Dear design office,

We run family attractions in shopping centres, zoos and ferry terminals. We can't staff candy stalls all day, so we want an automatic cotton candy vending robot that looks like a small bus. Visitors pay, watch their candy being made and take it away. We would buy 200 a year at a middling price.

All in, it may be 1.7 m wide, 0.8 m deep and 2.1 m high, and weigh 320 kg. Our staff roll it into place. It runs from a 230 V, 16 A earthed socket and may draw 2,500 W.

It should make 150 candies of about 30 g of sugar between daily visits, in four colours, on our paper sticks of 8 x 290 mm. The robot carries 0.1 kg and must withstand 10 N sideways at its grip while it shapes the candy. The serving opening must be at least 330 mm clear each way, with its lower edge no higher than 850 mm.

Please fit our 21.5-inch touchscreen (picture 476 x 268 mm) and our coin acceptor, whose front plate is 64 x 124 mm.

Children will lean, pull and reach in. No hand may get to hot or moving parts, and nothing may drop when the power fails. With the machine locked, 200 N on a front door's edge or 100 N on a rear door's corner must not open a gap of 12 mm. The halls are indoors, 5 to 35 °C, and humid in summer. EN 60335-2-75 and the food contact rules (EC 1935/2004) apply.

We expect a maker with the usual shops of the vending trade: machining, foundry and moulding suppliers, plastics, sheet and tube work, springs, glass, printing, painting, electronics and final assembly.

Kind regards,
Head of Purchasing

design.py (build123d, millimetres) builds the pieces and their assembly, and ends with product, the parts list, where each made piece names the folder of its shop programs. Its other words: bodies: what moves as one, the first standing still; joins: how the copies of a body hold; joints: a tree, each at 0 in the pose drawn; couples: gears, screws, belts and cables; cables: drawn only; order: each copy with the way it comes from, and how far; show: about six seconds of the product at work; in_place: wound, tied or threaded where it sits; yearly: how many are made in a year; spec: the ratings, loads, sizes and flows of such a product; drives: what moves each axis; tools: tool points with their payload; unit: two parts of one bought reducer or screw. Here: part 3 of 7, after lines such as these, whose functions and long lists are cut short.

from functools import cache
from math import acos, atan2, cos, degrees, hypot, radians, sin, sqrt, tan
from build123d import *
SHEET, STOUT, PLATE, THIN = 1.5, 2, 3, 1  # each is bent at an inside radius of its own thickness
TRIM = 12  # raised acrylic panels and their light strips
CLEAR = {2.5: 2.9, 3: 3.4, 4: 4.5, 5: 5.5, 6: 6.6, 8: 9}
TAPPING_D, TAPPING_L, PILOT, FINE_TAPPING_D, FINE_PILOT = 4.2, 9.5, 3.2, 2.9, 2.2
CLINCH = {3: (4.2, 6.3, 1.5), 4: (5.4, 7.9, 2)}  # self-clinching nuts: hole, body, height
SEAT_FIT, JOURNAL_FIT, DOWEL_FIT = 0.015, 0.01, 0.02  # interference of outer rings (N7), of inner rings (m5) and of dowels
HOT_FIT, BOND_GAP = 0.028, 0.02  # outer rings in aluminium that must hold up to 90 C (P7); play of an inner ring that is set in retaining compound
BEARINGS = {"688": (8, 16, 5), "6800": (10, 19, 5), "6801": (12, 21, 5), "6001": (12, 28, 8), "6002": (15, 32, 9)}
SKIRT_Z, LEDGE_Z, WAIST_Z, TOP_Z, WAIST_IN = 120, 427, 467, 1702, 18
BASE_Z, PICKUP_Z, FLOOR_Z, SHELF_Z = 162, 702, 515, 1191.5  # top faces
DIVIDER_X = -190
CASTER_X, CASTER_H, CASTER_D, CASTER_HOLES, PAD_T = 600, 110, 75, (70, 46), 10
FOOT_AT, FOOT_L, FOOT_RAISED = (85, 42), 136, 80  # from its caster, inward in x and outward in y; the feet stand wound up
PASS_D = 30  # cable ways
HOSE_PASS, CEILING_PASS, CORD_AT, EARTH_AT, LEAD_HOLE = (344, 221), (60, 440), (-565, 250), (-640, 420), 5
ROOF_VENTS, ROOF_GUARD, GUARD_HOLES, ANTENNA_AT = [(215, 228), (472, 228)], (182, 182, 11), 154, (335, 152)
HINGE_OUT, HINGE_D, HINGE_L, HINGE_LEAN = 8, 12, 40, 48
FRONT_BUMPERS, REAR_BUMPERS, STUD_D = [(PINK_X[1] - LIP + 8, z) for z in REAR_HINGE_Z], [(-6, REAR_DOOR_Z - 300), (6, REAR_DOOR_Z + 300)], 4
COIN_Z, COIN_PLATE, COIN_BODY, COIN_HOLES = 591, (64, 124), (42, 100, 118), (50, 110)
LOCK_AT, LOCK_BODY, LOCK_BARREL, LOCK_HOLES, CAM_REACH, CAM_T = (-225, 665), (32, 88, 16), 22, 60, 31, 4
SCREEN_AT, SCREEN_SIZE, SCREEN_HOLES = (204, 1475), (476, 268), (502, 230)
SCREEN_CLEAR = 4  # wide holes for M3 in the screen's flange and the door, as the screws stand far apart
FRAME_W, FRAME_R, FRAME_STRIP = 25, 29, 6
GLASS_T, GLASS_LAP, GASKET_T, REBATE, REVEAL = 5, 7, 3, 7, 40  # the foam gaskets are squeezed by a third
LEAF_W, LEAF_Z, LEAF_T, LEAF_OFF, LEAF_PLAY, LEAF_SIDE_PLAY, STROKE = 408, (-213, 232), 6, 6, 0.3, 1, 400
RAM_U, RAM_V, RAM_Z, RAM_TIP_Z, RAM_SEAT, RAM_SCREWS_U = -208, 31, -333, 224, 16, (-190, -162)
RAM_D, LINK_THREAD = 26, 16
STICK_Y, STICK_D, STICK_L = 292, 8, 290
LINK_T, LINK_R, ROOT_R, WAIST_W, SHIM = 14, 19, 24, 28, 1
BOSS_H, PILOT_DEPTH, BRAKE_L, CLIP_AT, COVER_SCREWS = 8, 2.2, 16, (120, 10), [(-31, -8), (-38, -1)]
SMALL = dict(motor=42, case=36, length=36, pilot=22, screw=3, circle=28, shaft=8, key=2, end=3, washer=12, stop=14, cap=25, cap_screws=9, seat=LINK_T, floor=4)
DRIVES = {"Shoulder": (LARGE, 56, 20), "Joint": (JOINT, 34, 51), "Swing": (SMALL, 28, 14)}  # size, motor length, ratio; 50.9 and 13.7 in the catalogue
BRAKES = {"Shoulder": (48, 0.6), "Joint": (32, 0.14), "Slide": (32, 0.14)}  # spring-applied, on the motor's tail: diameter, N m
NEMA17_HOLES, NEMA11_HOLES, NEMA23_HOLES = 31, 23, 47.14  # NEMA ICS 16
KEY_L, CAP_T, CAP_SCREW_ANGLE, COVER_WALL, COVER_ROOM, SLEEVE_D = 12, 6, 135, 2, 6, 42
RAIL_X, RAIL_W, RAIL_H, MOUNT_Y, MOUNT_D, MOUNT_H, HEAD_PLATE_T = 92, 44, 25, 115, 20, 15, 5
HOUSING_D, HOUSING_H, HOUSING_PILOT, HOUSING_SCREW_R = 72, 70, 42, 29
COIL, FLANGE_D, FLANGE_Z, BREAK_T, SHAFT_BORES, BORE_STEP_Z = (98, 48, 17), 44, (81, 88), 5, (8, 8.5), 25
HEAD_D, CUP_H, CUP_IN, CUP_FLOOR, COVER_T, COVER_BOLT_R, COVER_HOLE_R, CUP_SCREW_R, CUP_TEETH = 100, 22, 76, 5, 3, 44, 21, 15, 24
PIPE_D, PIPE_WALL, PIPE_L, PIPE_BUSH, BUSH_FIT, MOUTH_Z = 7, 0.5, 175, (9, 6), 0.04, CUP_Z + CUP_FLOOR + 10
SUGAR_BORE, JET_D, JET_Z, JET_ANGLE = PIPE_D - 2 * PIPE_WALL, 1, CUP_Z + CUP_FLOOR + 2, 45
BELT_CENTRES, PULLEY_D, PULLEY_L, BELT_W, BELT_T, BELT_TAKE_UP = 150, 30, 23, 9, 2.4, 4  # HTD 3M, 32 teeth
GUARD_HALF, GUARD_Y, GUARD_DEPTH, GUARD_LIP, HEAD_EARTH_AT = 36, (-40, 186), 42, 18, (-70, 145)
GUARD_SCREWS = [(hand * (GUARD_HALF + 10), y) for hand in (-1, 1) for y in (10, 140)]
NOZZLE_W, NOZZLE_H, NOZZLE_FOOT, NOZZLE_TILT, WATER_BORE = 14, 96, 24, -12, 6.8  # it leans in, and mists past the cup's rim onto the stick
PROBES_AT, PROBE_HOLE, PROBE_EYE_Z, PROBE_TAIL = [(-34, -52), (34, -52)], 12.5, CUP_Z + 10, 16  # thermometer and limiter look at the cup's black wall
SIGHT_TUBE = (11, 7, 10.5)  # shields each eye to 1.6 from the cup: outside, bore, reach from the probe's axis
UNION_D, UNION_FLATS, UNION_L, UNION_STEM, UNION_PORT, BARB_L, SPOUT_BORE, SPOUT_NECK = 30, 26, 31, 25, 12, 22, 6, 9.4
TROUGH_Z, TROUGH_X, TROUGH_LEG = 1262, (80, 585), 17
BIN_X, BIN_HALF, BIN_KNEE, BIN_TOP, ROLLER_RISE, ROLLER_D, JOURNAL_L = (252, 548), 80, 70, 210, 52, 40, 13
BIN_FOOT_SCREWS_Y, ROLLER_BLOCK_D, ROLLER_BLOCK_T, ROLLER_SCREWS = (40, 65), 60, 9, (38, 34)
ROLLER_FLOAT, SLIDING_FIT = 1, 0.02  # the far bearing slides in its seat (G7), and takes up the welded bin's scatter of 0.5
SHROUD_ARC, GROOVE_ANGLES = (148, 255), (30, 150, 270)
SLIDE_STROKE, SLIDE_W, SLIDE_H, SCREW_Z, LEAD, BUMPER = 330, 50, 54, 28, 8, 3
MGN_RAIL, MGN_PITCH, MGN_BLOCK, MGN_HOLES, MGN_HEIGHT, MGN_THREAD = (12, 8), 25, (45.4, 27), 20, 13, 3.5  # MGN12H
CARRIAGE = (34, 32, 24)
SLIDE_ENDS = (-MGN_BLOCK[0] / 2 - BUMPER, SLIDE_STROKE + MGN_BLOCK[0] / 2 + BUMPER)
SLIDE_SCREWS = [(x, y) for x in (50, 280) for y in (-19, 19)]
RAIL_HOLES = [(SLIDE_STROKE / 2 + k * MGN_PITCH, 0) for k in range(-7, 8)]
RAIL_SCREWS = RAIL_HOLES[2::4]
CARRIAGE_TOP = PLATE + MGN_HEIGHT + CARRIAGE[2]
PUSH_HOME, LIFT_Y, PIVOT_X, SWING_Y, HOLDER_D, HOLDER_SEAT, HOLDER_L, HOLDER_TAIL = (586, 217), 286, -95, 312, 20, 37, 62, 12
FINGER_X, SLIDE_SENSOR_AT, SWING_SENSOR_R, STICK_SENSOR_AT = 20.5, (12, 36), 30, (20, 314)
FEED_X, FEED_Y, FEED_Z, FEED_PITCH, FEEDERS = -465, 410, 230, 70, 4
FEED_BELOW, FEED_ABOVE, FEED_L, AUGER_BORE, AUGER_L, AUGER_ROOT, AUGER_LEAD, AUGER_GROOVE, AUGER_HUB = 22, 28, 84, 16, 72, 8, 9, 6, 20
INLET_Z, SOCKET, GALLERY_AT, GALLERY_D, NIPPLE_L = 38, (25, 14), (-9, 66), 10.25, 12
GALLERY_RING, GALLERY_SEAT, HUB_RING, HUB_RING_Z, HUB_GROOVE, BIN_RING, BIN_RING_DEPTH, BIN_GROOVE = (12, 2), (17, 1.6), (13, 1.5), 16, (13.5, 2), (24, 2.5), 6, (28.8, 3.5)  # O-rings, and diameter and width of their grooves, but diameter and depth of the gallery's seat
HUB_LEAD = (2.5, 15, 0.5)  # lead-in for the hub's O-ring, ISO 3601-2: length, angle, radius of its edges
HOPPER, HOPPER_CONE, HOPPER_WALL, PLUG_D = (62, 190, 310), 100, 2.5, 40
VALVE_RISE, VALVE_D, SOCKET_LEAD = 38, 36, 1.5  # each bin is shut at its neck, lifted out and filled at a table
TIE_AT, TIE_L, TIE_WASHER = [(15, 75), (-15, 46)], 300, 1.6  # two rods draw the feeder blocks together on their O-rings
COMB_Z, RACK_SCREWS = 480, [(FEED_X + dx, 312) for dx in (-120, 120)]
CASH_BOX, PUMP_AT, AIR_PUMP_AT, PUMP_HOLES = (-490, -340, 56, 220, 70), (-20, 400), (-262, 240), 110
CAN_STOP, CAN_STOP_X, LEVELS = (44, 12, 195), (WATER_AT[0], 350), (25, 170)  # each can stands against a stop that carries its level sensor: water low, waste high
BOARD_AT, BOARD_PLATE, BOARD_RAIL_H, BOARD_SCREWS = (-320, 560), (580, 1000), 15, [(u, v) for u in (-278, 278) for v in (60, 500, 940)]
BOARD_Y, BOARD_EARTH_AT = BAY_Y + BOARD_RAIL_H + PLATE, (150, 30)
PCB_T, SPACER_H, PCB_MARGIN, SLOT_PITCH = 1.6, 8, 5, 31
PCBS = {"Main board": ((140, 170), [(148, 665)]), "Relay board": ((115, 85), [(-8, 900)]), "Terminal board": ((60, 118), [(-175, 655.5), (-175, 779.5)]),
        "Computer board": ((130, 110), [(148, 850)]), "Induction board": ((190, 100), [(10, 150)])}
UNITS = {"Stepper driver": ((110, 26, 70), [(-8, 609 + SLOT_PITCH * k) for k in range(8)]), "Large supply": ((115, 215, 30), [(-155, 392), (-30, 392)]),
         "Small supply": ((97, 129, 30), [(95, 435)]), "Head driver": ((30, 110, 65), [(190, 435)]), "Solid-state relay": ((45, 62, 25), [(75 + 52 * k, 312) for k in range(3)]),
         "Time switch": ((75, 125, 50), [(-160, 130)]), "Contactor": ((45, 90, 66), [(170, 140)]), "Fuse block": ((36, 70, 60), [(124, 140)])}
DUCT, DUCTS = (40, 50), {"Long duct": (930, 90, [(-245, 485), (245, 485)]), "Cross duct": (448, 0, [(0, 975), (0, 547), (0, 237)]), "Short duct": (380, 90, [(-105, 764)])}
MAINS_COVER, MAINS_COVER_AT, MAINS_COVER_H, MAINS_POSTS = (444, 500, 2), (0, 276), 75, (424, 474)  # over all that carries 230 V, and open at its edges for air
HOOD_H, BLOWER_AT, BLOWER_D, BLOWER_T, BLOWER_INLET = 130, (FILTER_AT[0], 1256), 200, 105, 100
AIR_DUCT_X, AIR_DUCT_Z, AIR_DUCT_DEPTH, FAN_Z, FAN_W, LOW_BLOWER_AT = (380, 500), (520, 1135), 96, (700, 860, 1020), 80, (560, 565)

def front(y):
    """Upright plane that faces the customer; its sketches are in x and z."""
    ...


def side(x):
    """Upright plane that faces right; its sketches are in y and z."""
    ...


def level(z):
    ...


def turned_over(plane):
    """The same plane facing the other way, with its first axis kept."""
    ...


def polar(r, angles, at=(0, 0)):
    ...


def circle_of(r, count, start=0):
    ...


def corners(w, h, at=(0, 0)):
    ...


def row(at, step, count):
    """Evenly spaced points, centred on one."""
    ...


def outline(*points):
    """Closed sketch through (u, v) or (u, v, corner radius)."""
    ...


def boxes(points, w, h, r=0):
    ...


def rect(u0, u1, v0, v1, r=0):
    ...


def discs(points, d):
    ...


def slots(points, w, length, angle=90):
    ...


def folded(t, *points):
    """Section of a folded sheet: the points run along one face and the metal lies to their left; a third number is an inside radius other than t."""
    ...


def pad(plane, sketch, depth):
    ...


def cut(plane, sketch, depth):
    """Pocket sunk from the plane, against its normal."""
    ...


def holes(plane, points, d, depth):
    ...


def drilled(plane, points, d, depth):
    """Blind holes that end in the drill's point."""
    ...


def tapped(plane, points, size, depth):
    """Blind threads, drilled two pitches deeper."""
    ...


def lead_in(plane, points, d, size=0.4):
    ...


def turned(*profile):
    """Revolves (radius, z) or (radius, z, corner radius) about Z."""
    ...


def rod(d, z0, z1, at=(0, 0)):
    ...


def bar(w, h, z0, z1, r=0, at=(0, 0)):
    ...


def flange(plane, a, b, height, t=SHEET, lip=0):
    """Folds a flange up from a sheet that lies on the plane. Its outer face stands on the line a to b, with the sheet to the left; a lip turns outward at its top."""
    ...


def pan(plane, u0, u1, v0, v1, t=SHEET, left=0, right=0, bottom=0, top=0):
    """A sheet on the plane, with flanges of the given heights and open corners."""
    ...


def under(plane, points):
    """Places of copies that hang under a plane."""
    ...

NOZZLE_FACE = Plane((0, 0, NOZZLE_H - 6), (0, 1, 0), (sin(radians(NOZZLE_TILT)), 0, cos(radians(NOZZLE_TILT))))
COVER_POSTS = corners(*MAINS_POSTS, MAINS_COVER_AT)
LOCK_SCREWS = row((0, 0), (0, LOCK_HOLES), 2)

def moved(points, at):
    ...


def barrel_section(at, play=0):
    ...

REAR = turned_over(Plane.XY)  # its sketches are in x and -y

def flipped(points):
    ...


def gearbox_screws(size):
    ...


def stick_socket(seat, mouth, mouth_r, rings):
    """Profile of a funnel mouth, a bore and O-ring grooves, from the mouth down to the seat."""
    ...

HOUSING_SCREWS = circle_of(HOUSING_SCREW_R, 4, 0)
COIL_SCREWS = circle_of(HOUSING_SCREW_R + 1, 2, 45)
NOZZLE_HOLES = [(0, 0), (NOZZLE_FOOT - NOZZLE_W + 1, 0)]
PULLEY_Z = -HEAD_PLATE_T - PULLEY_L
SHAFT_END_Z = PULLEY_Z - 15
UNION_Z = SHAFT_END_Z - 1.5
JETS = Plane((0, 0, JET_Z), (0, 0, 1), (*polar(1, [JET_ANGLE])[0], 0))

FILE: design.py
def make_head_housing():
    _, outer, width = BEARINGS["6002"]
    r, seat, pilot, low, top = HOUSING_D / 2, (outer - HOT_FIT) / 2, HOUSING_PILOT / 2, -HEAD_PLATE_T, THIN + HOUSING_H
    with BuildPart() as housing:
        turned((seat + 0.5, low), (pilot - 0.5, low), (pilot, low + 0.5), (pilot, THIN), (r - 0.5, THIN), (r, THIN + 0.5), (r, top - 0.5), (r - 0.5, top), (seat + 0.5, top), (seat, top - 0.5),
               (seat, top - width), (seat - 2, top - width), (seat - 2, low + width), (seat, low + width), (seat, low + 0.5))
        tapped(turned_over(level(THIN)), HOUSING_SCREWS, 5, 13)
        tapped(level(top), COIL_SCREWS, 4, 10)
    return housing.part


def make_head_shaft():
    bore, r, rim, (low, high), shoulder = SHAFT_BORES[0] / 2, BEARINGS["6002"][0] / 2, FLANGE_D / 2, FLANGE_Z, THIN + HOUSING_H
    with BuildPart() as shaft:
        turned((bore, SHAFT_END_Z), (5.3, SHAFT_END_Z), (6, SHAFT_END_Z + 0.7), (6, PULLEY_Z + 2), (r - 0.5, PULLEY_Z + 2), (r, PULLEY_Z + 2.5), (r, shoulder), (10, shoulder), (10, low),
               (rim, low), (rim, high), (5.98, high), (5.98, MOUTH_Z - 0.4), (5.58, MOUTH_Z), (bore, MOUTH_Z))  # M12 x 1 at its foot
        drilled(level(MOUTH_Z), [(0, 0)], SHAFT_BORES[1], MOUTH_Z - BORE_STEP_Z)
        holes(level(MOUTH_Z), [(0, 0)], *PIPE_BUSH)
        holes(JETS.offset(6), [(0, 0)], JET_D, 12)
        holes(level(high), circle_of(CUP_SCREW_R, 4), 4, high - low)
    return shaft.part


def make_sugar_pipe():
    with BuildPart() as pipe:  # its foot slides into the seal of the rotary union
        rod(PIPE_D, -PIPE_L, 0)
        holes(Plane.XY, [(0, 0)], SUGAR_BORE, PIPE_L)
    return pipe.part


def make_pipe_bush():
    bore, r, length = PIPE_D / 2 + 0.05, (PIPE_BUSH[0] + BUSH_FIT) / 2, PIPE_BUSH[1]
    with BuildPart() as bush:  # brazed on the pipe and pressed into the shaft, it shuts the water way above the jets
        turned((bore, -length), (r - 0.2, -length), (r, 0.6 - length), (r, 0), (bore, 0))
    return bush.part


def make_bearing_spacer():
    bore, _, width = BEARINGS["6002"]
    with BuildPart() as spacer:
        turned((bore / 2 + 0.25, 0), (9.5, 0), (9.5, length := THIN + HOUSING_H + HEAD_PLATE_T - 2 * width), (bore / 2 + 0.25, length))
    return spacer.part


def make_head_cup():
    """Its matt black coat radiates as a film of sugar does (emissivity 0.9), so the probes read it alike, clean or not."""
    r, inner = HEAD_D / 2, CUP_IN / 2
    with BuildPart() as cup:
        turned((6, 0), (r - 1, 0), (r, 1), (r, CUP_H), (inner, CUP_H), (inner, CUP_FLOOR, 2), (6, CUP_FLOOR))
        holes(level(CUP_FLOOR), circle_of(CUP_SCREW_R, 4), CLEAR[4], CUP_FLOOR)
        tapped(level(CUP_H), circle_of(COVER_BOLT_R, 6), 4, 9)
        with BuildSketch(level(CUP_H)):
            with PolarLocations((r + inner) / 2, CUP_TEETH, 180 / CUP_TEETH):
                Rectangle(r - inner + 4, 3)
        extrude(amount=-0.3, mode=Mode.SUBTRACT)  # the floss leaves between these teeth
    return cup.part


def make_head_cover():
    with BuildPart() as cover:
        rod(HEAD_D, 0, COVER_T)
        holes(level(COVER_T), circle_of(COVER_BOLT_R, 6), CLEAR[4], COVER_T)
        holes(level(COVER_T), circle_of(COVER_HOLE_R, 6, 30), 5, COVER_T)
    return cover.part


def make_belt_guard():
    floor, w, (near, far), gap = level(-HEAD_PLATE_T - GUARD_DEPTH), GUARD_HALF, GUARD_Y, 2 * STOUT
    with BuildPart() as guard:
        pan(floor, gap - w, w - gap, near, far, STOUT, bottom=GUARD_DEPTH - 1, top=GUARD_DEPTH - 1)
        flange(floor, (w, near + gap), (w, far - gap), GUARD_DEPTH, STOUT, GUARD_LIP)
        flange(floor, (-w, far - gap), (-w, near + gap), GUARD_DEPTH, STOUT, GUARD_LIP)
        holes(level(-HEAD_PLATE_T), GUARD_SCREWS, CLEAR[4], STOUT)
        cut(floor.offset(STOUT), discs([(0, 0)], UNION_D + 2) & boxes([(0, 0)], UNION_FLATS + 2, 2 * UNION_D), STOUT)  # keeps the rotary union from turning, and lets it follow the shaft
    return guard.part


def make_drain_spout():
    bore, neck = SPOUT_BORE / 2, SPOUT_NECK / 2
    with BuildPart() as spout:  # barbed for the 9 mm bore of the drain hose
        turned((bore, -BARB_L), (4.4, -BARB_L), (5.3, 6 - BARB_L), (5.3, 7 - BARB_L), (neck, 7 - BARB_L), (neck, -3), (7, -3), (7, 0), (3.9, 0), (3.9, THIN), (bore, THIN))
    return spout.part


def make_nozzle_block():
    w, drop = NOZZLE_W / 2, NOZZLE_W / 2 * tan(radians(NOZZLE_TILT))
    with BuildPart() as block:
        pad(front(w), outline((-w, 0), (NOZZLE_FOOT - w, 0), (NOZZLE_FOOT - w, 30), (w, 30, 4.5), (w, NOZZLE_H - 6 - drop), (-w, NOZZLE_H - 6 + drop)), NOZZLE_W)
        drilled(REAR, [(0, 0)], WATER_BORE, NOZZLE_H - 12)
        holes(REAR, NOZZLE_HOLES[:1], 8, 8)
        tapped(REAR, NOZZLE_HOLES[1:], 4, 10)
        tapped(NOZZLE_FACE, [(0, 0)], 5, 6)
    return block.part


# ======== Stick dispenser

ROLLER_L = BIN_X[1] - BIN_X[0] - 2
BLOCK_SCREWS = corners(*ROLLER_SCREWS)[::2]
VEE_Z = -ROLLER_RISE - (STICK_D / 2 + SHEET) * sqrt(2)  # the trough's outer corner, under the roller's axis


def bin_end(hand):
    """End plate of the stick bin, about the roller's axis; its foot turns outward, and the push finger passes under its front."""
    floor, jaw, gap = SHELF_Z - TROUGH_Z - ROLLER_RISE, TROUGH_LEG / sqrt(2), -ROLLER_BLOCK_D / 2 - 2
    plane = side(0) if hand > 0 else side(-PLATE)
    pad(plane, outline((-jaw, floor + 2 * PLATE), (BIN_HALF, floor + 2 * PLATE), (BIN_HALF, BIN_TOP, 3), (-BIN_HALF, BIN_TOP, 3), (-BIN_HALF, BIN_KNEE - 10), (gap, gap),
                       (jaw + 2, gap), (jaw + 2, VEE_Z + jaw + 2), (0, VEE_Z), (-jaw, VEE_Z + jaw)), PLATE)
    path = [(0, floor + 3 * PLATE), (0, floor), (hand * 27, floor)]
    pad(front(BIN_HALF), folded(PLATE, *(path if hand > 0 else path[::-1])), BIN_HALF + jaw)
    holes(plane.offset(PLATE), [(0, 0)], ROLLER_D + 1, PLATE)
    holes(plane.offset(PLATE), BLOCK_SCREWS, 3, PLATE)
    holes(level(floor + PLATE), [(hand * 17, y) for y in BIN_FOOT_SCREWS_Y], CLEAR[4], PLATE)


def make_left_bin_end():
    with BuildPart() as end:
        bin_end(-1)
    return end.part


def make_right_bin_end():
    with BuildPart() as end:
        bin_end(1)
    return end.part


def make_bin_wall():
    length = BIN_X[1] - BIN_X[0]
    with BuildPart() as wall:
        pad(side(-length / 2), folded(SHEET, polar(ROLLER_D / 2 + 2, [42])[0], (BIN_HALF, BIN_KNEE), (BIN_HALF, BIN_TOP - 4)), length)
    return wall.part


def make_roller_shroud():
    length, r = BIN_X[1] - BIN_X[0], ROLLER_D / 2 + 1
    with BuildPart() as shroud:  # keeps a stick in its groove down to the trough
        pad(side(-length / 2), discs([(0, 0)], 2 * (r + SHEET)), length)
        holes(side(length / 2), [(0, 0)], 2 * r, length)
        cut(side(length / 2), outline((0, 0), *polar(3 * r, (SHROUD_ARC[1], -20, 65, SHROUD_ARC[0]))), length)
    return shroud.part


def make_trough():
    leg = TROUGH_LEG / sqrt(2)
    with BuildPart() as trough:
        pad(side(TROUGH_X[0]), folded(SHEET, (-leg, VEE_Z + leg), (0, VEE_Z), (leg, VEE_Z + leg)), TROUGH_X[1] - TROUGH_X[0])
    return trough.part


def make_stick_roller():
    r, journal, end = ROLLER_D / 2, (BEARINGS["6801"][0] + JOURNAL_FIT) / 2, ROLLER_L / 2
    half = [(r, end - 0.5), (r - 0.5, end), (journal + 1.2, end), (journal + 1.2, end + 4), (journal, end + 4), (journal, end + JOURNAL_L - 4.5), (journal - 0.5, end + JOURNAL_L - 4)]
    with BuildPart() as roller:
        turned((0, -half[-1][1]), *[(u, -z) for u, z in half[::-1]], *half, (0, half[-1][1]))
        with BuildSketch(level(-end)):
            with PolarLocations(r + 2, len(GROOVE_ANGLES), GROOVE_ANGLES[0]):
                SlotOverall(2 * (STICK_D + 2.5), STICK_D + 2)
        extrude(amount=ROLLER_L, mode=Mode.SUBTRACT)
        drilled(level(half[-1][1]), [(0, 0)], 6, 20)
        holes(turned_over(front(r)), [(0, 5 - end)], 4, r)
    return roller.part


def bearing_block(fit, float_by):
    _, outer, width = BEARINGS["6801"]
    r, pilot, seat, floor = ROLLER_BLOCK_D / 2, ROLLER_D / 2 + 0.35, (outer + fit) / 2, width + float_by
    turned((seat + 0.4, -2.5), (pilot - 0.4, -2.5), (pilot, -2.1), (pilot, 0), (r, 0), (r, ROLLER_BLOCK_T - 0.5), (r - 0.5, ROLLER_BLOCK_T), (8.5, ROLLER_BLOCK_T), (8.5, floor),
           (seat, floor), (seat, -2.1))
    holes(level(ROLLER_BLOCK_T), BLOCK_SCREWS, CLEAR[3], ROLLER_BLOCK_T)


def make_roller_block():
    with BuildPart() as block:  # at the motor's end; its bearing locates the roller
        bearing_block(-SEAT_FIT, 0)
    return block.part


def make_floating_block():
    with BuildPart() as block:
        bearing_block(SLIDING_FIT, ROLLER_FLOAT)
    return block.part


def make_slide_frame():
    start, end = SLIDE_ENDS
    with BuildPart() as frame:
        pan(Plane.XY, start - PLATE, end + PLATE, -SLIDE_W / 2, SLIDE_W / 2, PLATE, left=SLIDE_H, right=SLIDE_H)
        holes(level(PLATE), RAIL_SCREWS, 3, PLATE)
        holes(level(PLATE), SLIDE_SCREWS, CLEAR[4], PLATE)
        holes(side(end + PLATE), [(0, SCREW_Z)], 22.5, PLATE)
        holes(side(end + PLATE), corners(NEMA17_HOLES, NEMA17_HOLES, (0, SCREW_Z)), CLEAR[3], PLATE)
        holes(side(start), [(0, SCREW_Z)], 10, PLATE)
        holes(side(start), [SLIDE_SENSOR_AT], 5, PLATE)
    return frame.part


def make_carriage():
    length, width, height = CARRIAGE
    axis = SCREW_Z - PLATE - MGN_HEIGHT
    with BuildPart() as carriage:
        bar(length, width, 0, height, 2)
        holes(level(height), corners(MGN_HOLES, MGN_HOLES), CLEAR[3], height)
        holes(side(length / 2), [(0, axis)], 10.3, length)
        tapped(side(length / 2), row((0, axis), (0, 16), 2), 3, 8)
    return carriage.part


def make_push_finger():
    reach, tip, foot = PUSH_HOME[1] - STICK_Y, TROUGH_Z - SHELF_Z, CARRIAGE_TOP
    with BuildPart() as finger:
        pad(front(16), folded(PLATE, (-17, foot), (FINGER_X + PLATE, foot), (FINGER_X + PLATE, foot + 16)), 32)
        pad(side(FINGER_X), outline((16, foot + 16), (-16, foot + 16), (-16, tip + 6.5, 3), (reach + 3, tip + 6.5, 1), (reach + 3, tip - 3, 2.5), (reach - 3, tip - 3, 2.5),
                                    (reach - 3, tip + 18.5, 3), (16, tip + 18.5, 10)), PLATE)
        holes(level(foot + PLATE), corners(MGN_HOLES, MGN_HOLES), CLEAR[3], PLATE)
    return finger.part

def make_swing_bracket():
    face, axis = LIFT_Y - SWING_Y, PIVOT_X - DIVIDER_X
    with BuildPart() as bracket:
        pad(side(-20), folded(PLATE, (face, axis + SWING_SENSOR_R + 8), (face, CARRIAGE_TOP), (16, CARRIAGE_TOP)), 40)
        holes(level(CARRIAGE_TOP + PLATE), corners(MGN_HOLES, MGN_HOLES), CLEAR[3], PLATE)
        holes(front(face), [(0, axis)], SMALL["pilot"] + 0.3, PLATE)
        holes(front(face), moved(gearbox_screws(SMALL), (0, axis)), CLEAR[3], PLATE)
        holes(front(face), [(0, axis + SWING_SENSOR_R)], 5, PLATE)
    return bracket.part


def make_stick_holder():
    r = HOLDER_D / 2
    with BuildPart() as holder:
        turned((0, -HOLDER_TAIL), (r - 1, -HOLDER_TAIL), (r, 1 - HOLDER_TAIL), (r, HOLDER_L - 0.5), (r - 0.5, HOLDER_L),
               *stick_socket(HOLDER_SEAT, HOLDER_L, r - 1.5, (HOLDER_SEAT + 10,)), (0, HOLDER_SEAT))
        holes(side(r), [(0, 0)], SMALL["shaft"], HOLDER_D)
        holes(turned_over(level(-HOLDER_TAIL)), [(0, 0)], 4, HOLDER_TAIL)
    return holder.part


# ======== Sugar feed; z runs along a feed screw, from the rack

FEED_SCREWS = corners(*ROLLER_SCREWS)[2:]


def make_sugar_rack():
    half, axes = FEEDERS * FEED_PITCH / 2, row((FEED_X, FEED_Z), (FEED_PITCH, 0), FEEDERS)
    with BuildPart() as rack:
        pad(side(FEED_X - half), folded(STOUT, (RACK_SCREWS[0][1] - 12, BASE_Z), (FEED_Y + STOUT, BASE_Z), (FEED_Y + STOUT, FEED_Z + FEED_ABOVE)), 2 * half)
        holes(front(FEED_Y), axes, AUGER_BORE + 1, STOUT)
        holes(front(FEED_Y), [p for axis in axes for p in moved(FEED_SCREWS, axis)], CLEAR[3], STOUT)
        holes(level(BASE_Z + STOUT), RACK_SCREWS, CLEAR[4], STOUT)
    return rack.part


def make_feeder_block():
    top, bore, (lead, angle, edge) = turned_over(front(FEED_ABOVE)), AUGER_BORE / 2, HUB_LEAD
    mouth = outline((0, -1), (bore + 2, -1), (bore + 2, 0), (bore + lead * tan(radians(angle)), 0, edge), (bore, lead, edge), (bore, lead + 1), (0, lead + 1))
    with BuildPart() as block:
        pad(Plane.XY, rect(-FEED_PITCH / 2, FEED_PITCH / 2, -FEED_BELOW, FEED_ABOVE), FEED_L)
        holes(REAR, [(0, 0)], AUGER_BORE, AUGER_L + 2)
        revolve(Plane.XZ * mouth, Axis.Z, mode=Mode.SUBTRACT)
        tapped(REAR, flipped(FEED_SCREWS), 3, 12)
        holes(top, [(0, -INLET_Z)], SOCKET[0], SOCKET[1])
        holes(top.offset(BIN_GROOVE[1] / 2 - BIN_RING_DEPTH), [(0, -INLET_Z)], *BIN_GROOVE)
        holes(top, [(0, -INLET_Z)], 14, FEED_ABOVE)
        holes(side(FEED_PITCH / 2), [GALLERY_AT], GALLERY_D, FEED_PITCH)
        for x in (FEED_PITCH / 2, NIPPLE_L + 2 - FEED_PITCH / 2):
            holes(side(x), [GALLERY_AT], 12, NIPPLE_L + 2)  # M12 at both ends, so that any block can end the row
        holes(side(FEED_PITCH / 2), [GALLERY_AT], *GALLERY_SEAT)
        holes(side(FEED_PITCH / 2), TIE_AT, CLEAR[6], FEED_PITCH)
        lead_in(top, [(0, -INLET_Z)], SOCKET[0], SOCKET_LEAD)
    return block.part


def make_feed_screw():
    r, root, relief = AUGER_BORE / 2 - 0.2, AUGER_ROOT / 2, AUGER_HUB + 2 + AUGER_LEAD + 2
    neck = root - 0.3
    with BuildPart() as screw:  # the flight is chamfered to its root at both ends, so that it leaves no feather edge
        turned((0, 0.5), (r - 0.5, 0.5), (r, 1), (r, AUGER_HUB + 2), (neck, AUGER_HUB + 2), (neck, relief), (r, relief + r - neck),
               (r, AUGER_L - r + root), (root, AUGER_L), (0, AUGER_L))
        cut(level(HUB_RING_Z + HUB_GROOVE[1] / 2), discs([(0, 0)], AUGER_BORE) - discs([(0, 0)], HUB_GROOVE[0]), HUB_GROOVE[1])
        path = Edge.make_helix(AUGER_LEAD, AUGER_LEAD, r)
        groove = sweep(Plane.XZ * rect(root, r + 1, 0, AUGER_GROOVE), path, is_frenet=True, mode=Mode.PRIVATE)
        for k in range(6):
            add(Pos(0, 0, AUGER_L - 3.5 - k * AUGER_LEAD) * groove, mode=Mode.SUBTRACT)
        holes(turned_over(level(0.5)), [(0, 0)], 6, AUGER_HUB - 0.5)
        holes(turned_over(level(0.5)), [(0, 0)], 5.8, AUGER_HUB)
        holes(side(r), [(0, AUGER_HUB / 2)], 3, r)
    return screw.part


def hopper_body(inset):
    """The sugar bin as a solid, less a wall; z = 0 is the end of its neck."""
    (w, length, height), neck = HOPPER, SOCKET[0] - 0.3
    with BuildPart() as body:
        with BuildSketch(level(SOCKET[1] + 4 + inset)):
            RectangleRounded(34 - 1.7 * inset, 34 - 0.9 * inset, 10 - inset)
        with BuildSketch(level(HOPPER_CONE + inset / 2)):
            RectangleRounded(w - 2 * inset, length - 2 * inset, 10 - inset)
        loft(ruled=True)
        bar(w - 2 * inset, length - 2 * inset, HOPPER_CONE + inset / 2, height - inset, 10 - inset)
        fillet(body.edges().group_by(Axis.Z)[-1], 8 - inset)
        rod(neck - 2 * inset, inset, SOCKET[1] + 5 + inset)
    return body.part


def make_sugar_bin():
    with BuildPart() as hopper:
        add(hopper_body(0))
        add(hopper_body(HOPPER_WALL), mode=Mode.SUBTRACT)
        lead_in(level(SOCKET[1] + 4 + HOPPER_WALL), [(0, 0)], SOCKET[0] - 0.3 - 2 * HOPPER_WALL, 1)
        holes(REAR, [(0, 0)], 14, HOPPER_WALL)
        holes(level(HOPPER[2]), [(0, -50)], PLUG_D, HOPPER_WALL)
    return hopper.part


def make_cash_box():
    x0, x1, y0, y1, height = CASH_BOX
    with BuildPart() as box:
        pan(level(BASE_Z), x0, x1, y0, y1, left=height, right=height, bottom=height, top=height)
    return box.part


def make_can_stop():
    w, depth, height = CAN_STOP
    with BuildPart() as stop:
        pan(front(depth), -w / 2, w / 2, 0, height, left=depth, right=depth)
        holes(front(depth - SHEET), [(0, z) for z in LEVELS], LEAD_HOLE, SHEET)
    return stop.part


# ======== Control panel and boards

def pcb_holes(name, at=(0, 0)):
    (w, h), _ = PCBS[name]
    return corners(w - 2 * PCB_MARGIN, h - 2 * PCB_MARGIN, at)


def unit_holes(name, at=(0, 0)):
    (w, h, _), _ = UNITS[name]
    return row(at, (w - 10, 0) if w > h else (0, h - 10), 2)


SPACERS = [p for name, (_, places) in PCBS.items() for at in places for p in pcb_holes(name, at)]
UNIT_SCREWS = [p for name, (_, places) in UNITS.items() for at in places for p in unit_holes(name, at)]


def make_control_panel():
    with BuildPart() as panel:
        pad(level(-PLATE), rect(-BOARD_PLATE[0] / 2, BOARD_PLATE[0] / 2, 0, BOARD_PLATE[1], 5), PLATE)
        holes(Plane.XY, [*BOARD_SCREWS, BOARD_EARTH_AT], CLEAR[4], PLATE)
        holes(Plane.XY, SPACERS + UNIT_SCREWS, 3, PLATE)
        holes(Plane.XY, COVER_POSTS, 4, PLATE)
    return panel.part


def make_mains_cover():
    w, h, t = MAINS_COVER
    with BuildPart() as cover:
        bar(w, h, 0, t, 5)
        holes(level(t), corners(*MAINS_POSTS), CLEAR[5], t)  # wide, as the sheet grows with heat
    return cover.part


def bare_board(name):
    bar(*PCBS[name][0], 0, PCB_T)
    holes(level(PCB_T), pcb_holes(name), 3.2, PCB_T)


def make_main_board():
    with BuildPart() as board:
        bare_board("Main board")
    return board.part


def make_relay_board():
    with BuildPart() as board:
        bare_board("Relay board")
    return board.part


def make_terminal_board():
    with BuildPart() as board:
        bare_board("Terminal board")
    return board.part


# ======== Bought parts

def bought(function):
    """Builds a bought part once from the features that the function lays down."""
    @cache
    def build(*sizes):
        with BuildPart() as part:
            function(*sizes)
        return part.part
    return build


def shank(d, length):
    return [(0, -length), (0.38 * d, -length), (d / 2, 0.12 * d - length), (d / 2, 0)]


def hexagon(across):
    return outline(*circle_of(across / sqrt(3), 6))


def tube(outer, inner, z0, z1):
    turned((inner / 2, z0), (outer / 2, z0), (outer / 2, z1), (inner / 2, z1))


ACROSS = {4: 7, 5: 8, 6: 10, 8: 13, 12: 18, 16: 24, 22: 25}


@bought
def socket_screw(d, length):  # ISO 4762
    r = {3: 5.5, 4: 7, 5: 8.5}[d] / 2
    turned(*shank(d, length), (r, 0), (r, 0.9 * d), (0.9 * r, d), (0, d))
    cut(level(d), hexagon(0.8 * d), 0.55 * d)


@bought
def button_screw(d, length):  # ISO 7380
    r, h = 0.95 * d, 0.55 * d
    turned(*shank(d, length), (r, 0), (r, 0.15 * h), (0.8 * r, 0.6 * h), (0.42 * r, h), (0, h))
    cut(level(h), hexagon(0.6 * d), 0.6 * h)


@bought
def tapping_screw(d):  # ISO 7049
    r, h = 0.95 * d, 0.83 * d
    turned((0, -TAPPING_L), (0.1 * d, -TAPPING_L), (d / 2, 0.8 * d - TAPPING_L), (d / 2, 0), (r, 0), (r, 0.57 * h), (0.65 * r, h), (0, h))
    cut(level(h), boxes([(0, 0)], r, 0.2 * d) + boxes([(0, 0)], 0.2 * d, r), h / 2)


@bought
def hex_bolt(d, length):  # ISO 4017
    turned(*shank(d, length), (0, 0))
    pad(Plane.XY, hexagon(ACROSS[d]), {4: 2.8, 8: 5.3}[d])


@bought
def set_screw(d, length):  # ISO 4026
    turned(*shank(d, length), (0, 0))
    cut(Plane.XY, hexagon(d / 2), d / 2)


@bought
def nut(d, height, collar=0):  # ISO 4032, ISO 4035; with a collar ISO 10511
    pad(Plane.XY, hexagon(ACROSS[d]), height)
    if collar:
        rod(0.94 * ACROSS[d], height, height + collar)
    holes(level(height + collar), [(0, 0)], d, height + collar)


@bought
def knurled_nut():  # DIN 466 M4
    turned((2, 0), (4, 0), (4, 5.2), (7.5, 5.2), (8, 5.7), (8, 8.7), (7.5, 9.2), (2, 9.2))


@bought
def clinch_nut(d):
    hole, body, height = CLINCH[d]
    turned((d / 2, -0.9), (hole / 2, -0.9), (hole / 2, 0), (body / 2, 0), (body / 2, height), (d / 2, height))


@bought
def clinch_stud():
    turned((0, 0), (STUD_D / 2, 0), (STUD_D / 2, 9.5), (STUD_D / 2 - 0.5, 10), (0, 10))


@bought
def ring(outer, inner, height):
    tube(outer, inner, 0, height)


@bought
def cylinder(d, z0, z1):
    rod(d, z0, z1)


@bought
def block(w, h, depth, r=0):
    bar(w, h, 0, depth, r)


@bought
def o_ring(bore, cord):
    Torus((bore + cord) / 2, cord / 2)


def inner_ring(name):
    bore, outer, width = BEARINGS[name]
    return ring(bore + 0.32 * (outer - bore), bore, width)


def outer_ring(name):
    bore, outer, width = BEARINGS[name]
    return ring(outer, bore + 0.32 * (outer - bore) + 0.4, width)


@bought
def bumper(height, stem=0):
    turned((0, 0), (5, 0), (4.2, -height), (0, -height))
    if stem:
        rod(STUD_D, 0, stem)


@bought
def gland():  # M16
    turned((5, -8), (8, -8), (8, 0), (7.6, 0), (7.6, 5.5), (10.6, 5.5), (10.6, 19), (7.6, 25), (5, 25))
    pad(Plane.XY, hexagon(19) - discs([(0, 0)], 10), 3.5)


@bought
def grommet():
    r = PASS_D / 2
    turned((r - 2, -4), (r, -4), (r, 0), (r + 3, 0), (r + 3, 2), (r - 2, 2))


@bought
def lead_bush():
    turned((1.6, -SHEET), (LEAD_HOLE / 2, -SHEET), (LEAD_HOLE / 2, 0), (3.5, 0), (3.5, 1), (1.6, 1))


@bought
def mains_plug():  # CEE 7/7
    turned((0, 0), (7, 0), (9, 22), (18.5, 34, 3), (18.5, 52), (0, 52))
    pad(level(52), discs(row((0, 0), (19, 0), 2), 4.8), 19)


@bought
def caster_fork():
    r, trail = CASTER_D / 2, -26
    bar(92, 66, CASTER_H - 4, CASTER_H, 8)
    holes(level(CASTER_H), corners(*CASTER_HOLES), CLEAR[8], 4)
    rod(54, CASTER_D + 12, CASTER_H - 4)
    pad(side(-21), outline((-24, CASTER_D + 14), (trail - 14, r - 8, 8), (trail + 10, r - 16, 8), (20, CASTER_D + 14)), 42)
    cut(level(CASTER_D + 8), rect(-17, 17, -80, 40), CASTER_D)
    pad(side(-17), discs([(trail, r)], 10), 34)
    bar(30, 50, CASTER_D + 8, CASTER_D + 12, 4, (0, trail - 16))  # brake pedal


@bought
def caster_wheel():
    turned((5.05, -16), (CASTER_D / 2, -16, 4), (CASTER_D / 2, 16, 4), (5.05, 16))


@bought
def levelling_foot():
    turned((0, 0), (25, 0), (25, 6), (9, 16), (6, 16), (6, FOOT_L), (0, FOOT_L))
    cut(level(FOOT_L), hexagon(6), 6)


def hinge_drop(z0, z1):
    with BuildSketch() as drop:
        Circle(HINGE_D / 2)
        add(outline((0, 0), *polar(HINGE_OUT, [-HINGE_LEAN]), (HINGE_OUT / cos(radians(HINGE_LEAN)), 0, 1.5), *polar(HINGE_OUT, [HINGE_LEAN])))
    pad(level(z0), drop.sketch, z1 - z0)


@bought
def hinge_pin():
    hinge_drop(-HINGE_L, 0)
    turned((0, 0), (3.5, 0), (3.5, 21), (2.7, 22), (0, 22))


@bought
def hinge_socket():
    hinge_drop(0, HINGE_L)
    holes(REAR, [(0, 0)], 7.1, 24)


@bought
def lock_case(barrel):
    w, h, depth = LOCK_BODY
    bar(w, h, 0, depth, 3)
    cut(level(depth), rect(-w / 2, w / 2, h / 2 - 9, h / 2 - 7.5), 2)
    pad(level(-barrel), barrel_section((0, 0)), barrel)
    holes(level(depth), [(0, 0)], 14.1, depth + barrel)
    cut(level(8.1), outline((13, 1.5), (13, -13), (-1.5, -13), (-1.5, 1.5)), 4.2)
    holes(REAR, LOCK_SCREWS, 4, 9)


@bought
def lock_plug(spindle):
    rod(14, -spindle, LOCK_BODY[2] + 1)
    bar(8, 8, -spindle - CAM_T + 0.2, -spindle)
    pad(level(4), rect(0, 11, -1.5, 1.5), 4)
    cut(level(LOCK_BODY[2] + 1), boxes([(0, 0)], 1.5, 8), 3)
    holes(turned_over(level(-spindle - CAM_T)), [(0, 0)], 5, 12)


@bought
def coin_button():
    bar(26, 15, 3, 10, 2, (0, 8))
    rod(6, -4, 3, (0, 8))
    bar(14, 10, -7, -4, 0, (0, 8))


@bought
def coin_acceptor():
    bar(*COIN_PLATE, 0, 3, 5)
    bar(*COIN_BODY[:2], -COIN_BODY[2], 0, 6)
    rod(36, 3, 6, (0, 40))
    bar(18, 24, 3, 12, 3, (0, -46))
    cut(level(6), boxes([(0, 40)], 4, 32), 20)
    cut(level(12), boxes([(0, -36)], 7, 36), 24)
    holes(level(3), corners(*COIN_HOLES), CLEAR[4], 3)
    holes(level(3), [(0, 8)], 6.1, 7)
    cut(level(-4), boxes([(0, 8)], 14.1, 10.1), 3.1)


@bought
def screen():
    bar(SCREEN_SIZE[0] + 44, SCREEN_SIZE[1] + 44, -2, 0, 4)
    bar(SCREEN_SIZE[0] + 10, SCREEN_SIZE[1] + 10, -36, -2, 4)
    holes(Plane.XY, corners(*SCREEN_HOLES), SCREEN_CLEAR, 2)


@bought
def light_loop(w, h, r, strip):
    bar(w + 2 * strip, h + 2 * strip, 0, TRIM, r + strip)
    cut(level(TRIM), boxes([(0, 0)], w, h, r), TRIM)


@bought
def waist_light(*path):
    pad(level(LEDGE_Z), folded(8, *path), TRIM)


def frame_light(size):
    return light_loop(size[0] + 2 * FRAME_W, size[1] + 2 * FRAME_W, FRAME_R, FRAME_STRIP)


def pane(size):
    return block(size[0] + 2 * GLASS_LAP, size[1] + 2 * GLASS_LAP, GLASS_T, 5)


@bought
def roof_guard():
    w, h, depth = ROOF_GUARD
    bar(w, h, 0, depth, 8)
    cut(level(depth), slots(row((0, 0), (10, 0), 13), 5, 130), depth)
    holes(level(depth), corners(GUARD_HOLES, GUARD_HOLES), CLEAR[4], depth)
    holes(level(depth), corners(GUARD_HOLES, GUARD_HOLES), 10, depth - 3)


@bought
def earth_tag():
    pad(Plane.XY, discs([(0, 0)], 9) + rect(-2.5, 2.5, 0, 16), 1)
    holes(level(1), [(0, 0)], 4.3, 1)


@bought
def dome(d, height):
    turned((0, 0), (d / 2, 0), (d / 2 - 4, height, 4), (0, height))


@bought
def lift_case():
    top, stop = RAM_TIP_Z - 29, RAM_TIP_Z - 49 - STROKE
    pad(level(RAM_Z), rect(RAM_U - 14, RAM_SCREWS_U[1] + 10, RAM_SEAT, 2 * RAM_V - RAM_SEAT, 3), 36)
    rod(RAM_D, RAM_Z + 36, top, (RAM_U, RAM_V))
    rod(30, RAM_Z + 36, RAM_Z + 108, (RAM_U + 36, RAM_V))
    holes(level(top - 10), [(RAM_U, RAM_V)], 20, top - 10 - stop)
    holes(level(top), [(RAM_U, RAM_V)], 16.1, 10)
    holes(front(RAM_SEAT), [(u, RAM_Z + 18) for u in RAM_SCREWS_U], CLEAR[5], 30)


@bought
def lift_rod():
    stop = RAM_TIP_Z - 49 - STROKE
    rod(19.9, stop, stop + 10, (RAM_U, RAM_V))
    rod(16, stop + 10, RAM_TIP_Z, (RAM_U, RAM_V))
    holes(level(RAM_TIP_Z), [(RAM_U, RAM_V)], 6, LINK_THREAD)


def stator(width, length, top, shaft, screws=0, size=0, depth=8):
    """A square motor case that ends at top, with its rotor's room and its threads."""
    bar(width, width, top - length, top, width / 7)
    holes(level(top - 5), [(0, 0)], 0.55 * width + 0.6, length - 10)
    holes(level(top), [(0, 0)], shaft + 0.1, length - 1)
    if screws:
        holes(level(top), corners(screws, screws), size, depth)


def rotor(width, length, top, shaft, tip):
    rod(0.55 * width, top - length + 5.1, top - 5.1)
    rod(shaft, top - length + 1.5, tip)


def pilot(d, height, shaft):
    tube(d, shaft + 0.1, 0, height)


@bought
def drive_stator(joint):
    size, length, _ = DRIVES[joint]
    back = -size["length"] - length
    stator(size["motor"], length, -size["length"], 5)
    if joint in BRAKES:
        rod(BRAKES[joint][0], back - BRAKE_L, back)
    if joint == "Joint":
        bar(12, 5, back + 1, back + 9, 0, (0, size["motor"] / 2 + 2.5))  # the lead's plug


@bought
def drive_rotor(joint):
    size, length, _ = DRIVES[joint]
    rotor(size["motor"], length, -size["length"], 5, 3 - size["length"])
    rod(9, 3 - size["length"], 12 - size["length"])  # sun wheel


@bought
def drive_gearbox(joint):
    size = DRIVES[joint][0]
    r, neck, back = size["case"] / 2, size["shaft"] / 2 + 1.05, -size["length"]
    turned((neck, 2), (size["pilot"] / 2, 2), (size["pilot"] / 2, 0), (r, 0), (r, back), (5, back), (5, back + 2), (r - 3, back + 2), (r - 3, -10), (neck, -10))
    holes(Plane.XY, gearbox_screws(size), size["screw"], 8)


def shaft_end(size):
    return size["seat"] + SHIM + LINK_T - 0.5


def key_place(size):
    return Pos(size["shaft"] / 2 - 0.1 * size["key"], 0, size["seat"] + SHIM + 1)


@bought
def drive_output(joint):
    size = DRIVES[joint][0]
    r, key, end, floor, carrier = size["shaft"] / 2, size["key"], shaft_end(size), size["floor"], size["case"] / 2 - 3.5
    turned((0, 12.3 - size["length"]), (4.7, 12.3 - size["length"]), (4.7, 3 - size["length"]), (carrier, 3 - size["length"]), (carrier, -10.1), (r + 1, -10.1), (r + 1, floor), (r, floor), (r, end - 0.4), (r - 0.4, end), (0, end))
    if joint == "Swing":
        cut(level(end), rect(r - 0.5, r + 1, -r, r), 15)
    else:
        cut(level(size["seat"] + SHIM + 1 + KEY_L), rect(r - 0.6 * key, r + 1, -key / 2, key / 2), KEY_L)
        holes(level(end), [(0, 0)], size["end"], 12)


@bought
def spindle_stator():
    stator(28, 32, 0, 5, NEMA11_HOLES, 2.5, 4)
    pilot(22, 2, 5)


@bought
def flatted_rotor(width, length, shaft, tip):
    rotor(width, length, 0, shaft, tip)
    cut(level(tip), rect(shaft / 2 - 0.5, shaft, -shaft, shaft), tip - 4)


@bought
def head_stator():
    stator(57, 95, 0, 8, NEMA23_HOLES, 4)
    pilot(38.1, 1.6, 8)


@bought
def slide_stator():
    stator(42, 40, 0, 8, NEMA17_HOLES, 3, 4.5)
    rod(BRAKES["Slide"][0], -40 - BRAKE_L, -40)
    pilot(22, 2, 8)


@bought
def slide_rotor():
    rotor(42, 40, 0, 8, SLIDE_ENDS[1] - SLIDE_ENDS[0] + 2 * PLATE)


@bought
def slide_nut():
    turned((4.05, 3.5), (11, 3.5), (11, 0), (5.1, 0), (5.1, -11.5), (4.05, -11.5))
    holes(level(3.5), row((0, 0), (0, 16), 2), CLEAR[3], 3.5)


@bought
def slide_rail():
    pad(side(SLIDE_ENDS[0] + PLATE + 0.5), outline((-6, 0), (6, 0), (6, 4), (5, 5), (6, 6), (6, 8), (-6, 8), (-6, 6), (-5, 5), (-6, 4)), SLIDE_ENDS[1] - SLIDE_ENDS[0] - 2 * PLATE - 1)
    holes(level(MGN_RAIL[1]), RAIL_HOLES, 3.5, MGN_RAIL[1])
    holes(level(MGN_RAIL[1]), RAIL_HOLES, 6, 4.5)


@bought
def slide_block():
    bar(*MGN_BLOCK, 3.6, MGN_HEIGHT)
    cut(side(MGN_BLOCK[0] / 2), outline((-6.05, 0), (6.05, 0), (6.05, 4), (5.07, 5), (6.05, 6), (6.05, 8.05), (-6.05, 8.05), (-6.05, 6), (-5.07, 5), (-6.05, 4)), MGN_BLOCK[0])
    holes(level(MGN_HEIGHT), corners(MGN_HOLES, MGN_HOLES), 3, MGN_THREAD)


@bought
def gear_motor_case():
    bar(48, 44, -4, 0, 4)
    turned((0, -78), (16, -78), (16, -28), (18.5, -28), (18.5, -4), (0, -4))
    holes(Plane.XY, corners(*ROLLER_SCREWS), CLEAR[3], 4)
    holes(Plane.XY, [(0, 0)], 6.1, 6)
    holes(level(-6), [(0, 0)], 24.2, 14)


@bought
def gear_motor_shaft(length):
    rod(24, -19.9, -6.1)
    rod(6, -6.1, length)
    cut(level(length), rect(2.5, 4, -4, 4), length - 4)


@bought
def pulley(bore):
    r = PULLEY_D / 2
    turned((bore / 2, 0), (r + 2.5, 0), (r + 2.5, 1), (r, 1), (r, BELT_W + 2), (r + 2.5, BELT_W + 2), (r + 2.5, BELT_W + 3), (13, BELT_W + 3), (13, PULLEY_L - 2), (10, PULLEY_L - 2),
           (10, PULLEY_L), (bore / 2, PULLEY_L))
    holes(side(13), [(0, PULLEY_L - 6.5)], 4, 13)


@bought
def belt():
    pad(Plane.XY, slots([(0, BELT_CENTRES / 2)], PULLEY_D + 2 * BELT_T, BELT_CENTRES + PULLEY_D + 2 * BELT_T), BELT_W)
    cut(level(BELT_W), slots([(0, BELT_CENTRES / 2)], PULLEY_D, BELT_CENTRES + PULLEY_D), BELT_W)


@bought
def coil():
    tube(COIL[0], COIL[1], 0, COIL[2])
    holes(level(COIL[2]), COIL_SCREWS, CLEAR[4], COIL[2])
    holes(level(COIL[2]), COIL_SCREWS, 8, 8)


@bought
def rubber_mount():
    turned((0, -15), (3, -15), (3, 0), (MOUNT_D / 2, 0), (MOUNT_D / 2, MOUNT_H), (3, MOUNT_H), (3, MOUNT_H + 15), (0, MOUNT_H + 15))


@bought
def fitting(size, length):
    turned((1, -4), (size / 2, -4), (size / 2, 0), (5, 0), (5, length), (3, length), (3, 2), (1, 2))


@bought
def shoulder_screw():  # ISO 7379
    turned((0, -11), (3, -11), (3, 0), (4, 0), (4, 30), (6.5, 30), (6.5, 35.5), (0, 35.5))
    cut(level(35.5), hexagon(4), 3)


@bought
def hose_nipple():
    turned((3.5, -NIPPLE_L), (6, -NIPPLE_L), (6, 0), (9, 0), (9, 1), (5, 1), (5, 15), (5.6, 15), (4.6, 20), (3.5, 20))
    pad(level(1), hexagon(14) - discs([(0, 0)], 7), 4)


@bought
def bin_plug():
    r, bead = PLUG_D / 2, -HOPPER_WALL - 0.3
    turned((0, 0), (r - 3, 0), (r - 3, -8), (r - 1, -8), (r + 0.8, bead - 1), (r + 0.8, bead), (r + 0.3, bead), (r + 0.3, 0), (r + 4, 0), (r + 4, 5, 2), (0, 5))


@bought
def can(w, depth, height, neck):
    bar(w, depth, 0, height, 30)
    rod(80, height, height + 22, neck)
    cut(level(height - 2), boxes([(0, 0)], w - 4, depth - 4, 28), height - 4)
    holes(level(height + 22), [neck], 30, 24)


@bought
def pump(d):
    bar(PUMP_HOLES + 16, d, 0, 3, 6)
    holes(level(3), row((0, 0), (PUMP_HOLES, 0), 2), CLEAR[4], 3)
    bar(36, d, 3, d + 3, 6, (-28, 0))
    pad(side(-10), discs([(0, d / 2 + 2)], d - 12), 56)


@bought
def eared(w, h, depth, span, size):
    """A case on a base plate that has a screw hole at each end of its longer side."""
    along = (span, 0) if w > h else (0, span)
    bar(w, h, 0, 2, 2)
    holes(level(2), row((0, 0), along, 2), CLEAR[size], 2)
    if depth > 2:
        bar(*((span - 11, h) if w > h else (w, span - 11)), 2, depth, 2)


@bought
def panel_unit(name):
    w, h, depth = UNITS[name][0]
    add(eared(w, h, depth, max(w, h) - 10, 3))
    cut(level(depth), boxes([(0, h / 2 - 16)], w - 8, 10) if h > w else boxes([(0, 0)], w - 40, 10), 8)  # its terminals
    if "supply" in name:
        cut(level(depth), slots(row((0, -h / 4), (8, 0), 8), 3, 40), 2)


@bought
def board_module(name):
    (w, h), _ = PCBS[name]
    bare_board(name)
    bar(w / 3, h / 2.5, PCB_T, 22, 1, (w / 10, 0))
    bar(w - 30, 12, PCB_T, 14, 0, (0, h / 2 - 7))
    rod(h / 3.5, PCB_T, 28 if name == "Induction board" else 6, (-w / 4, -h / 8))


@bought
def duct(name):
    length, (w, h) = DUCTS[name][0], DUCT
    bar(length, w, 0, h)
    cut(side(length / 2), rect(1.5 - w / 2, w / 2 - 1.5, 1.5, h - 1.5), length)
    cut(front(-w / 2), boxes(row((0, h / 2), (SLOT_PITCH, 0), int(length / SLOT_PITCH) - 2 | 1), 14, h - 10), w)


@bought
def spacer():
    pad(Plane.XY, hexagon(5), SPACER_H)
    rod(3, -4, 0)
    holes(level(SPACER_H), [(0, 0)], 3, 6.5)


@bought
def cover_post():
    pad(Plane.XY, hexagon(ACROSS[4]), MAINS_COVER_H)
    rod(4, -6, 0)
    holes(level(MAINS_COVER_H), [(0, 0)], 4, 10)


@bought
def blower():
    ears = polar(BLOWER_D / 2 + 8, (0, 90, 180))
    rod(BLOWER_D, 0, BLOWER_T - 25)
    rod(90, BLOWER_T - 25, BLOWER_T)
    pad(Plane.XY, rect(5, 95, AIR_DUCT_Z[1] - BLOWER_AT[1] + 1, 0), BLOWER_T - 25)
    pad(Plane.XY, rect(-20, 100, AIR_DUCT_Z[1] - BLOWER_AT[1] + 0.5, AIR_DUCT_Z[1] - BLOWER_AT[1] + 2.5), AIR_DUCT_DEPTH)  # outlet flange
    pad(Plane.XY, discs(ears, 24), 2)
    holes(level(2), ears, CLEAR[4], 2)
    holes(REAR, [(0, 0)], BLOWER_INLET, BLOWER_T - 28)
    cut(level(BLOWER_T - 28), rect(8, 92, AIR_DUCT_Z[1] - BLOWER_AT[1], 0), BLOWER_T - 31)


@bought
def fan(w, d, depth, screws, size):
    bar(w, w, 0, 3, 4)
    rod(d, 3, depth)
    holes(level(3), screws, CLEAR[size], 3)
    cut(level(depth), discs([(0, 0)], d - 6) - discs([(0, 0)], d / 2.5) - rect(-d, d, -2, 2), depth)


@bought
def sensor_box():
    bar(44, 20, 0, 2, 2, (14, 0))
    bar(28, 20, 2, 14, 2, (22, 0))
    holes(level(2), [(0, 0)], CLEAR[4], 2)


@bought
def union_rotor():
    """Screws onto the foot of the head shaft. Its stem seals on the sugar pipe, below the hole that lets the water in."""
    port = UNION_Z - UNION_PORT
    pad(level(UNION_Z + 0.5), hexagon(17), 9)
    rod(14, UNION_Z - UNION_STEM, UNION_Z + 0.5)
    holes(level(UNION_Z + 9.5), [(0, 0)], 12, UNION_Z + 9.5 - SHAFT_END_Z)
    holes(level(SHAFT_END_Z), [(0, 0)], SHAFT_BORES[0], SHAFT_END_Z - port + 2)
    holes(level(port), [(0, 0)], PIPE_D, port - MOUTH_Z + PIPE_L + 1)
    holes(level(port), [(0, 0)], SUGAR_BORE, UNION_L)
    holes(turned_over(front(7)), [(0, -port)], 2, 7)


@bought
def union_body():
    foot, seat, port = UNION_Z - UNION_L, UNION_Z - UNION_STEM - 0.05, UNION_Z - UNION_PORT
    turned((SUGAR_BORE / 2, foot - BARB_L), (4.6, foot - BARB_L), (5.6, foot + 5 - BARB_L), (5, foot + 5 - BARB_L), (5, foot), (UNION_D / 2, foot), (UNION_D / 2, UNION_Z),
           (7.05, UNION_Z), (7.05, port + 1.5), (8.5, port + 1.5), (8.5, port - 1.5), (7.05, port - 1.5), (7.05, seat), (SUGAR_BORE / 2, seat))
    cut(level(UNION_Z), boxes(row((0, 0), (UNION_FLATS + 10, 0), 2), 10, UNION_D), UNION_L)
    holes(turned_over(front(UNION_D / 2)), [(0, -port)], 5, 5)
    holes(turned_over(front(UNION_D / 2)), [(0, -port)], 2, UNION_D / 2)


@bought
def head_probe():
    outside, bore, reach = SIGHT_TUBE
    turned((0, -PROBE_TAIL), (6, -PROBE_TAIL), (6, THIN), (9, THIN), (9, 5), (7, 5), (7, PROBE_EYE_Z + 8, 1), (0, PROBE_EYE_Z + 8))
    pad(side(0), discs([(0, PROBE_EYE_Z)], outside), reach)
    holes(side(reach), [(0, PROBE_EYE_Z)], bore, reach)


@bought
def valve_body():
    """Its spigot plugs into a feeder block; its socket is fused to a bin's neck."""
    neck, top = SOCKET[0] / 2 - 0.15, VALVE_RISE + 12
    turned((7, 0), (neck - 1.5, 0), (neck, 2.5), (neck, SOCKET[1]), (VALVE_D / 2, SOCKET[1]), (VALVE_D / 2, top, 2), (neck, top), (neck, VALVE_RISE), (7, VALVE_RISE))
    holes(front(-VALVE_D / 2), [(0, 26)], 20, VALVE_D - 6)


@bought
def valve_plug():
    pad(front(VALVE_D / 2 - 6.1), discs([(0, 26)], 19.9), VALVE_D - 5)
    pad(front(-VALVE_D / 2 - 1), slots([(0, 34)], 10, 36), 12)
    holes(level(VALVE_RISE), [(0, 0)], 14, VALVE_RISE)


@bought
def shutter():
    bar(FAN_W, FAN_W, 0, THIN, 4)
    rod(FAN_W - 7, -15, 0)
    holes(level(THIN), [(0, 0)], FAN_W - 10, 15)
    holes(level(THIN), corners(FAN_W - 9, FAN_W - 9), CLEAR[3], THIN)


@bought
def cable_clip():
    pad(Plane.XY, rect(-5, 5, -5, CLIP_AT[1], 1), THIN)
    pad(side(-5), discs([(CLIP_AT[1], 5.5)], 11), 10)
    holes(side(5), [(CLIP_AT[1], 5.5)], 8, 10)
    holes(level(THIN), [(0, 0)], CLEAR[3], THIN)


@bought
def stop_switch():
    turned((0, -38), (9.5, -38), (9.5, -16), (11, -16), (11, 0), (14.5, 0), (14.5, 8), (6.05, 8), (6.05, -4), (0, -4))


@bought
def stop_button():
    turned((0, -3.9), (6, -3.9), (6, 13), (20, 13), (20, 23, 6), (0, 25))


# ======== Where the copies stand

def behind(y, points):
    """Places of screws that go in from the rear."""
    return under(front(y), points)
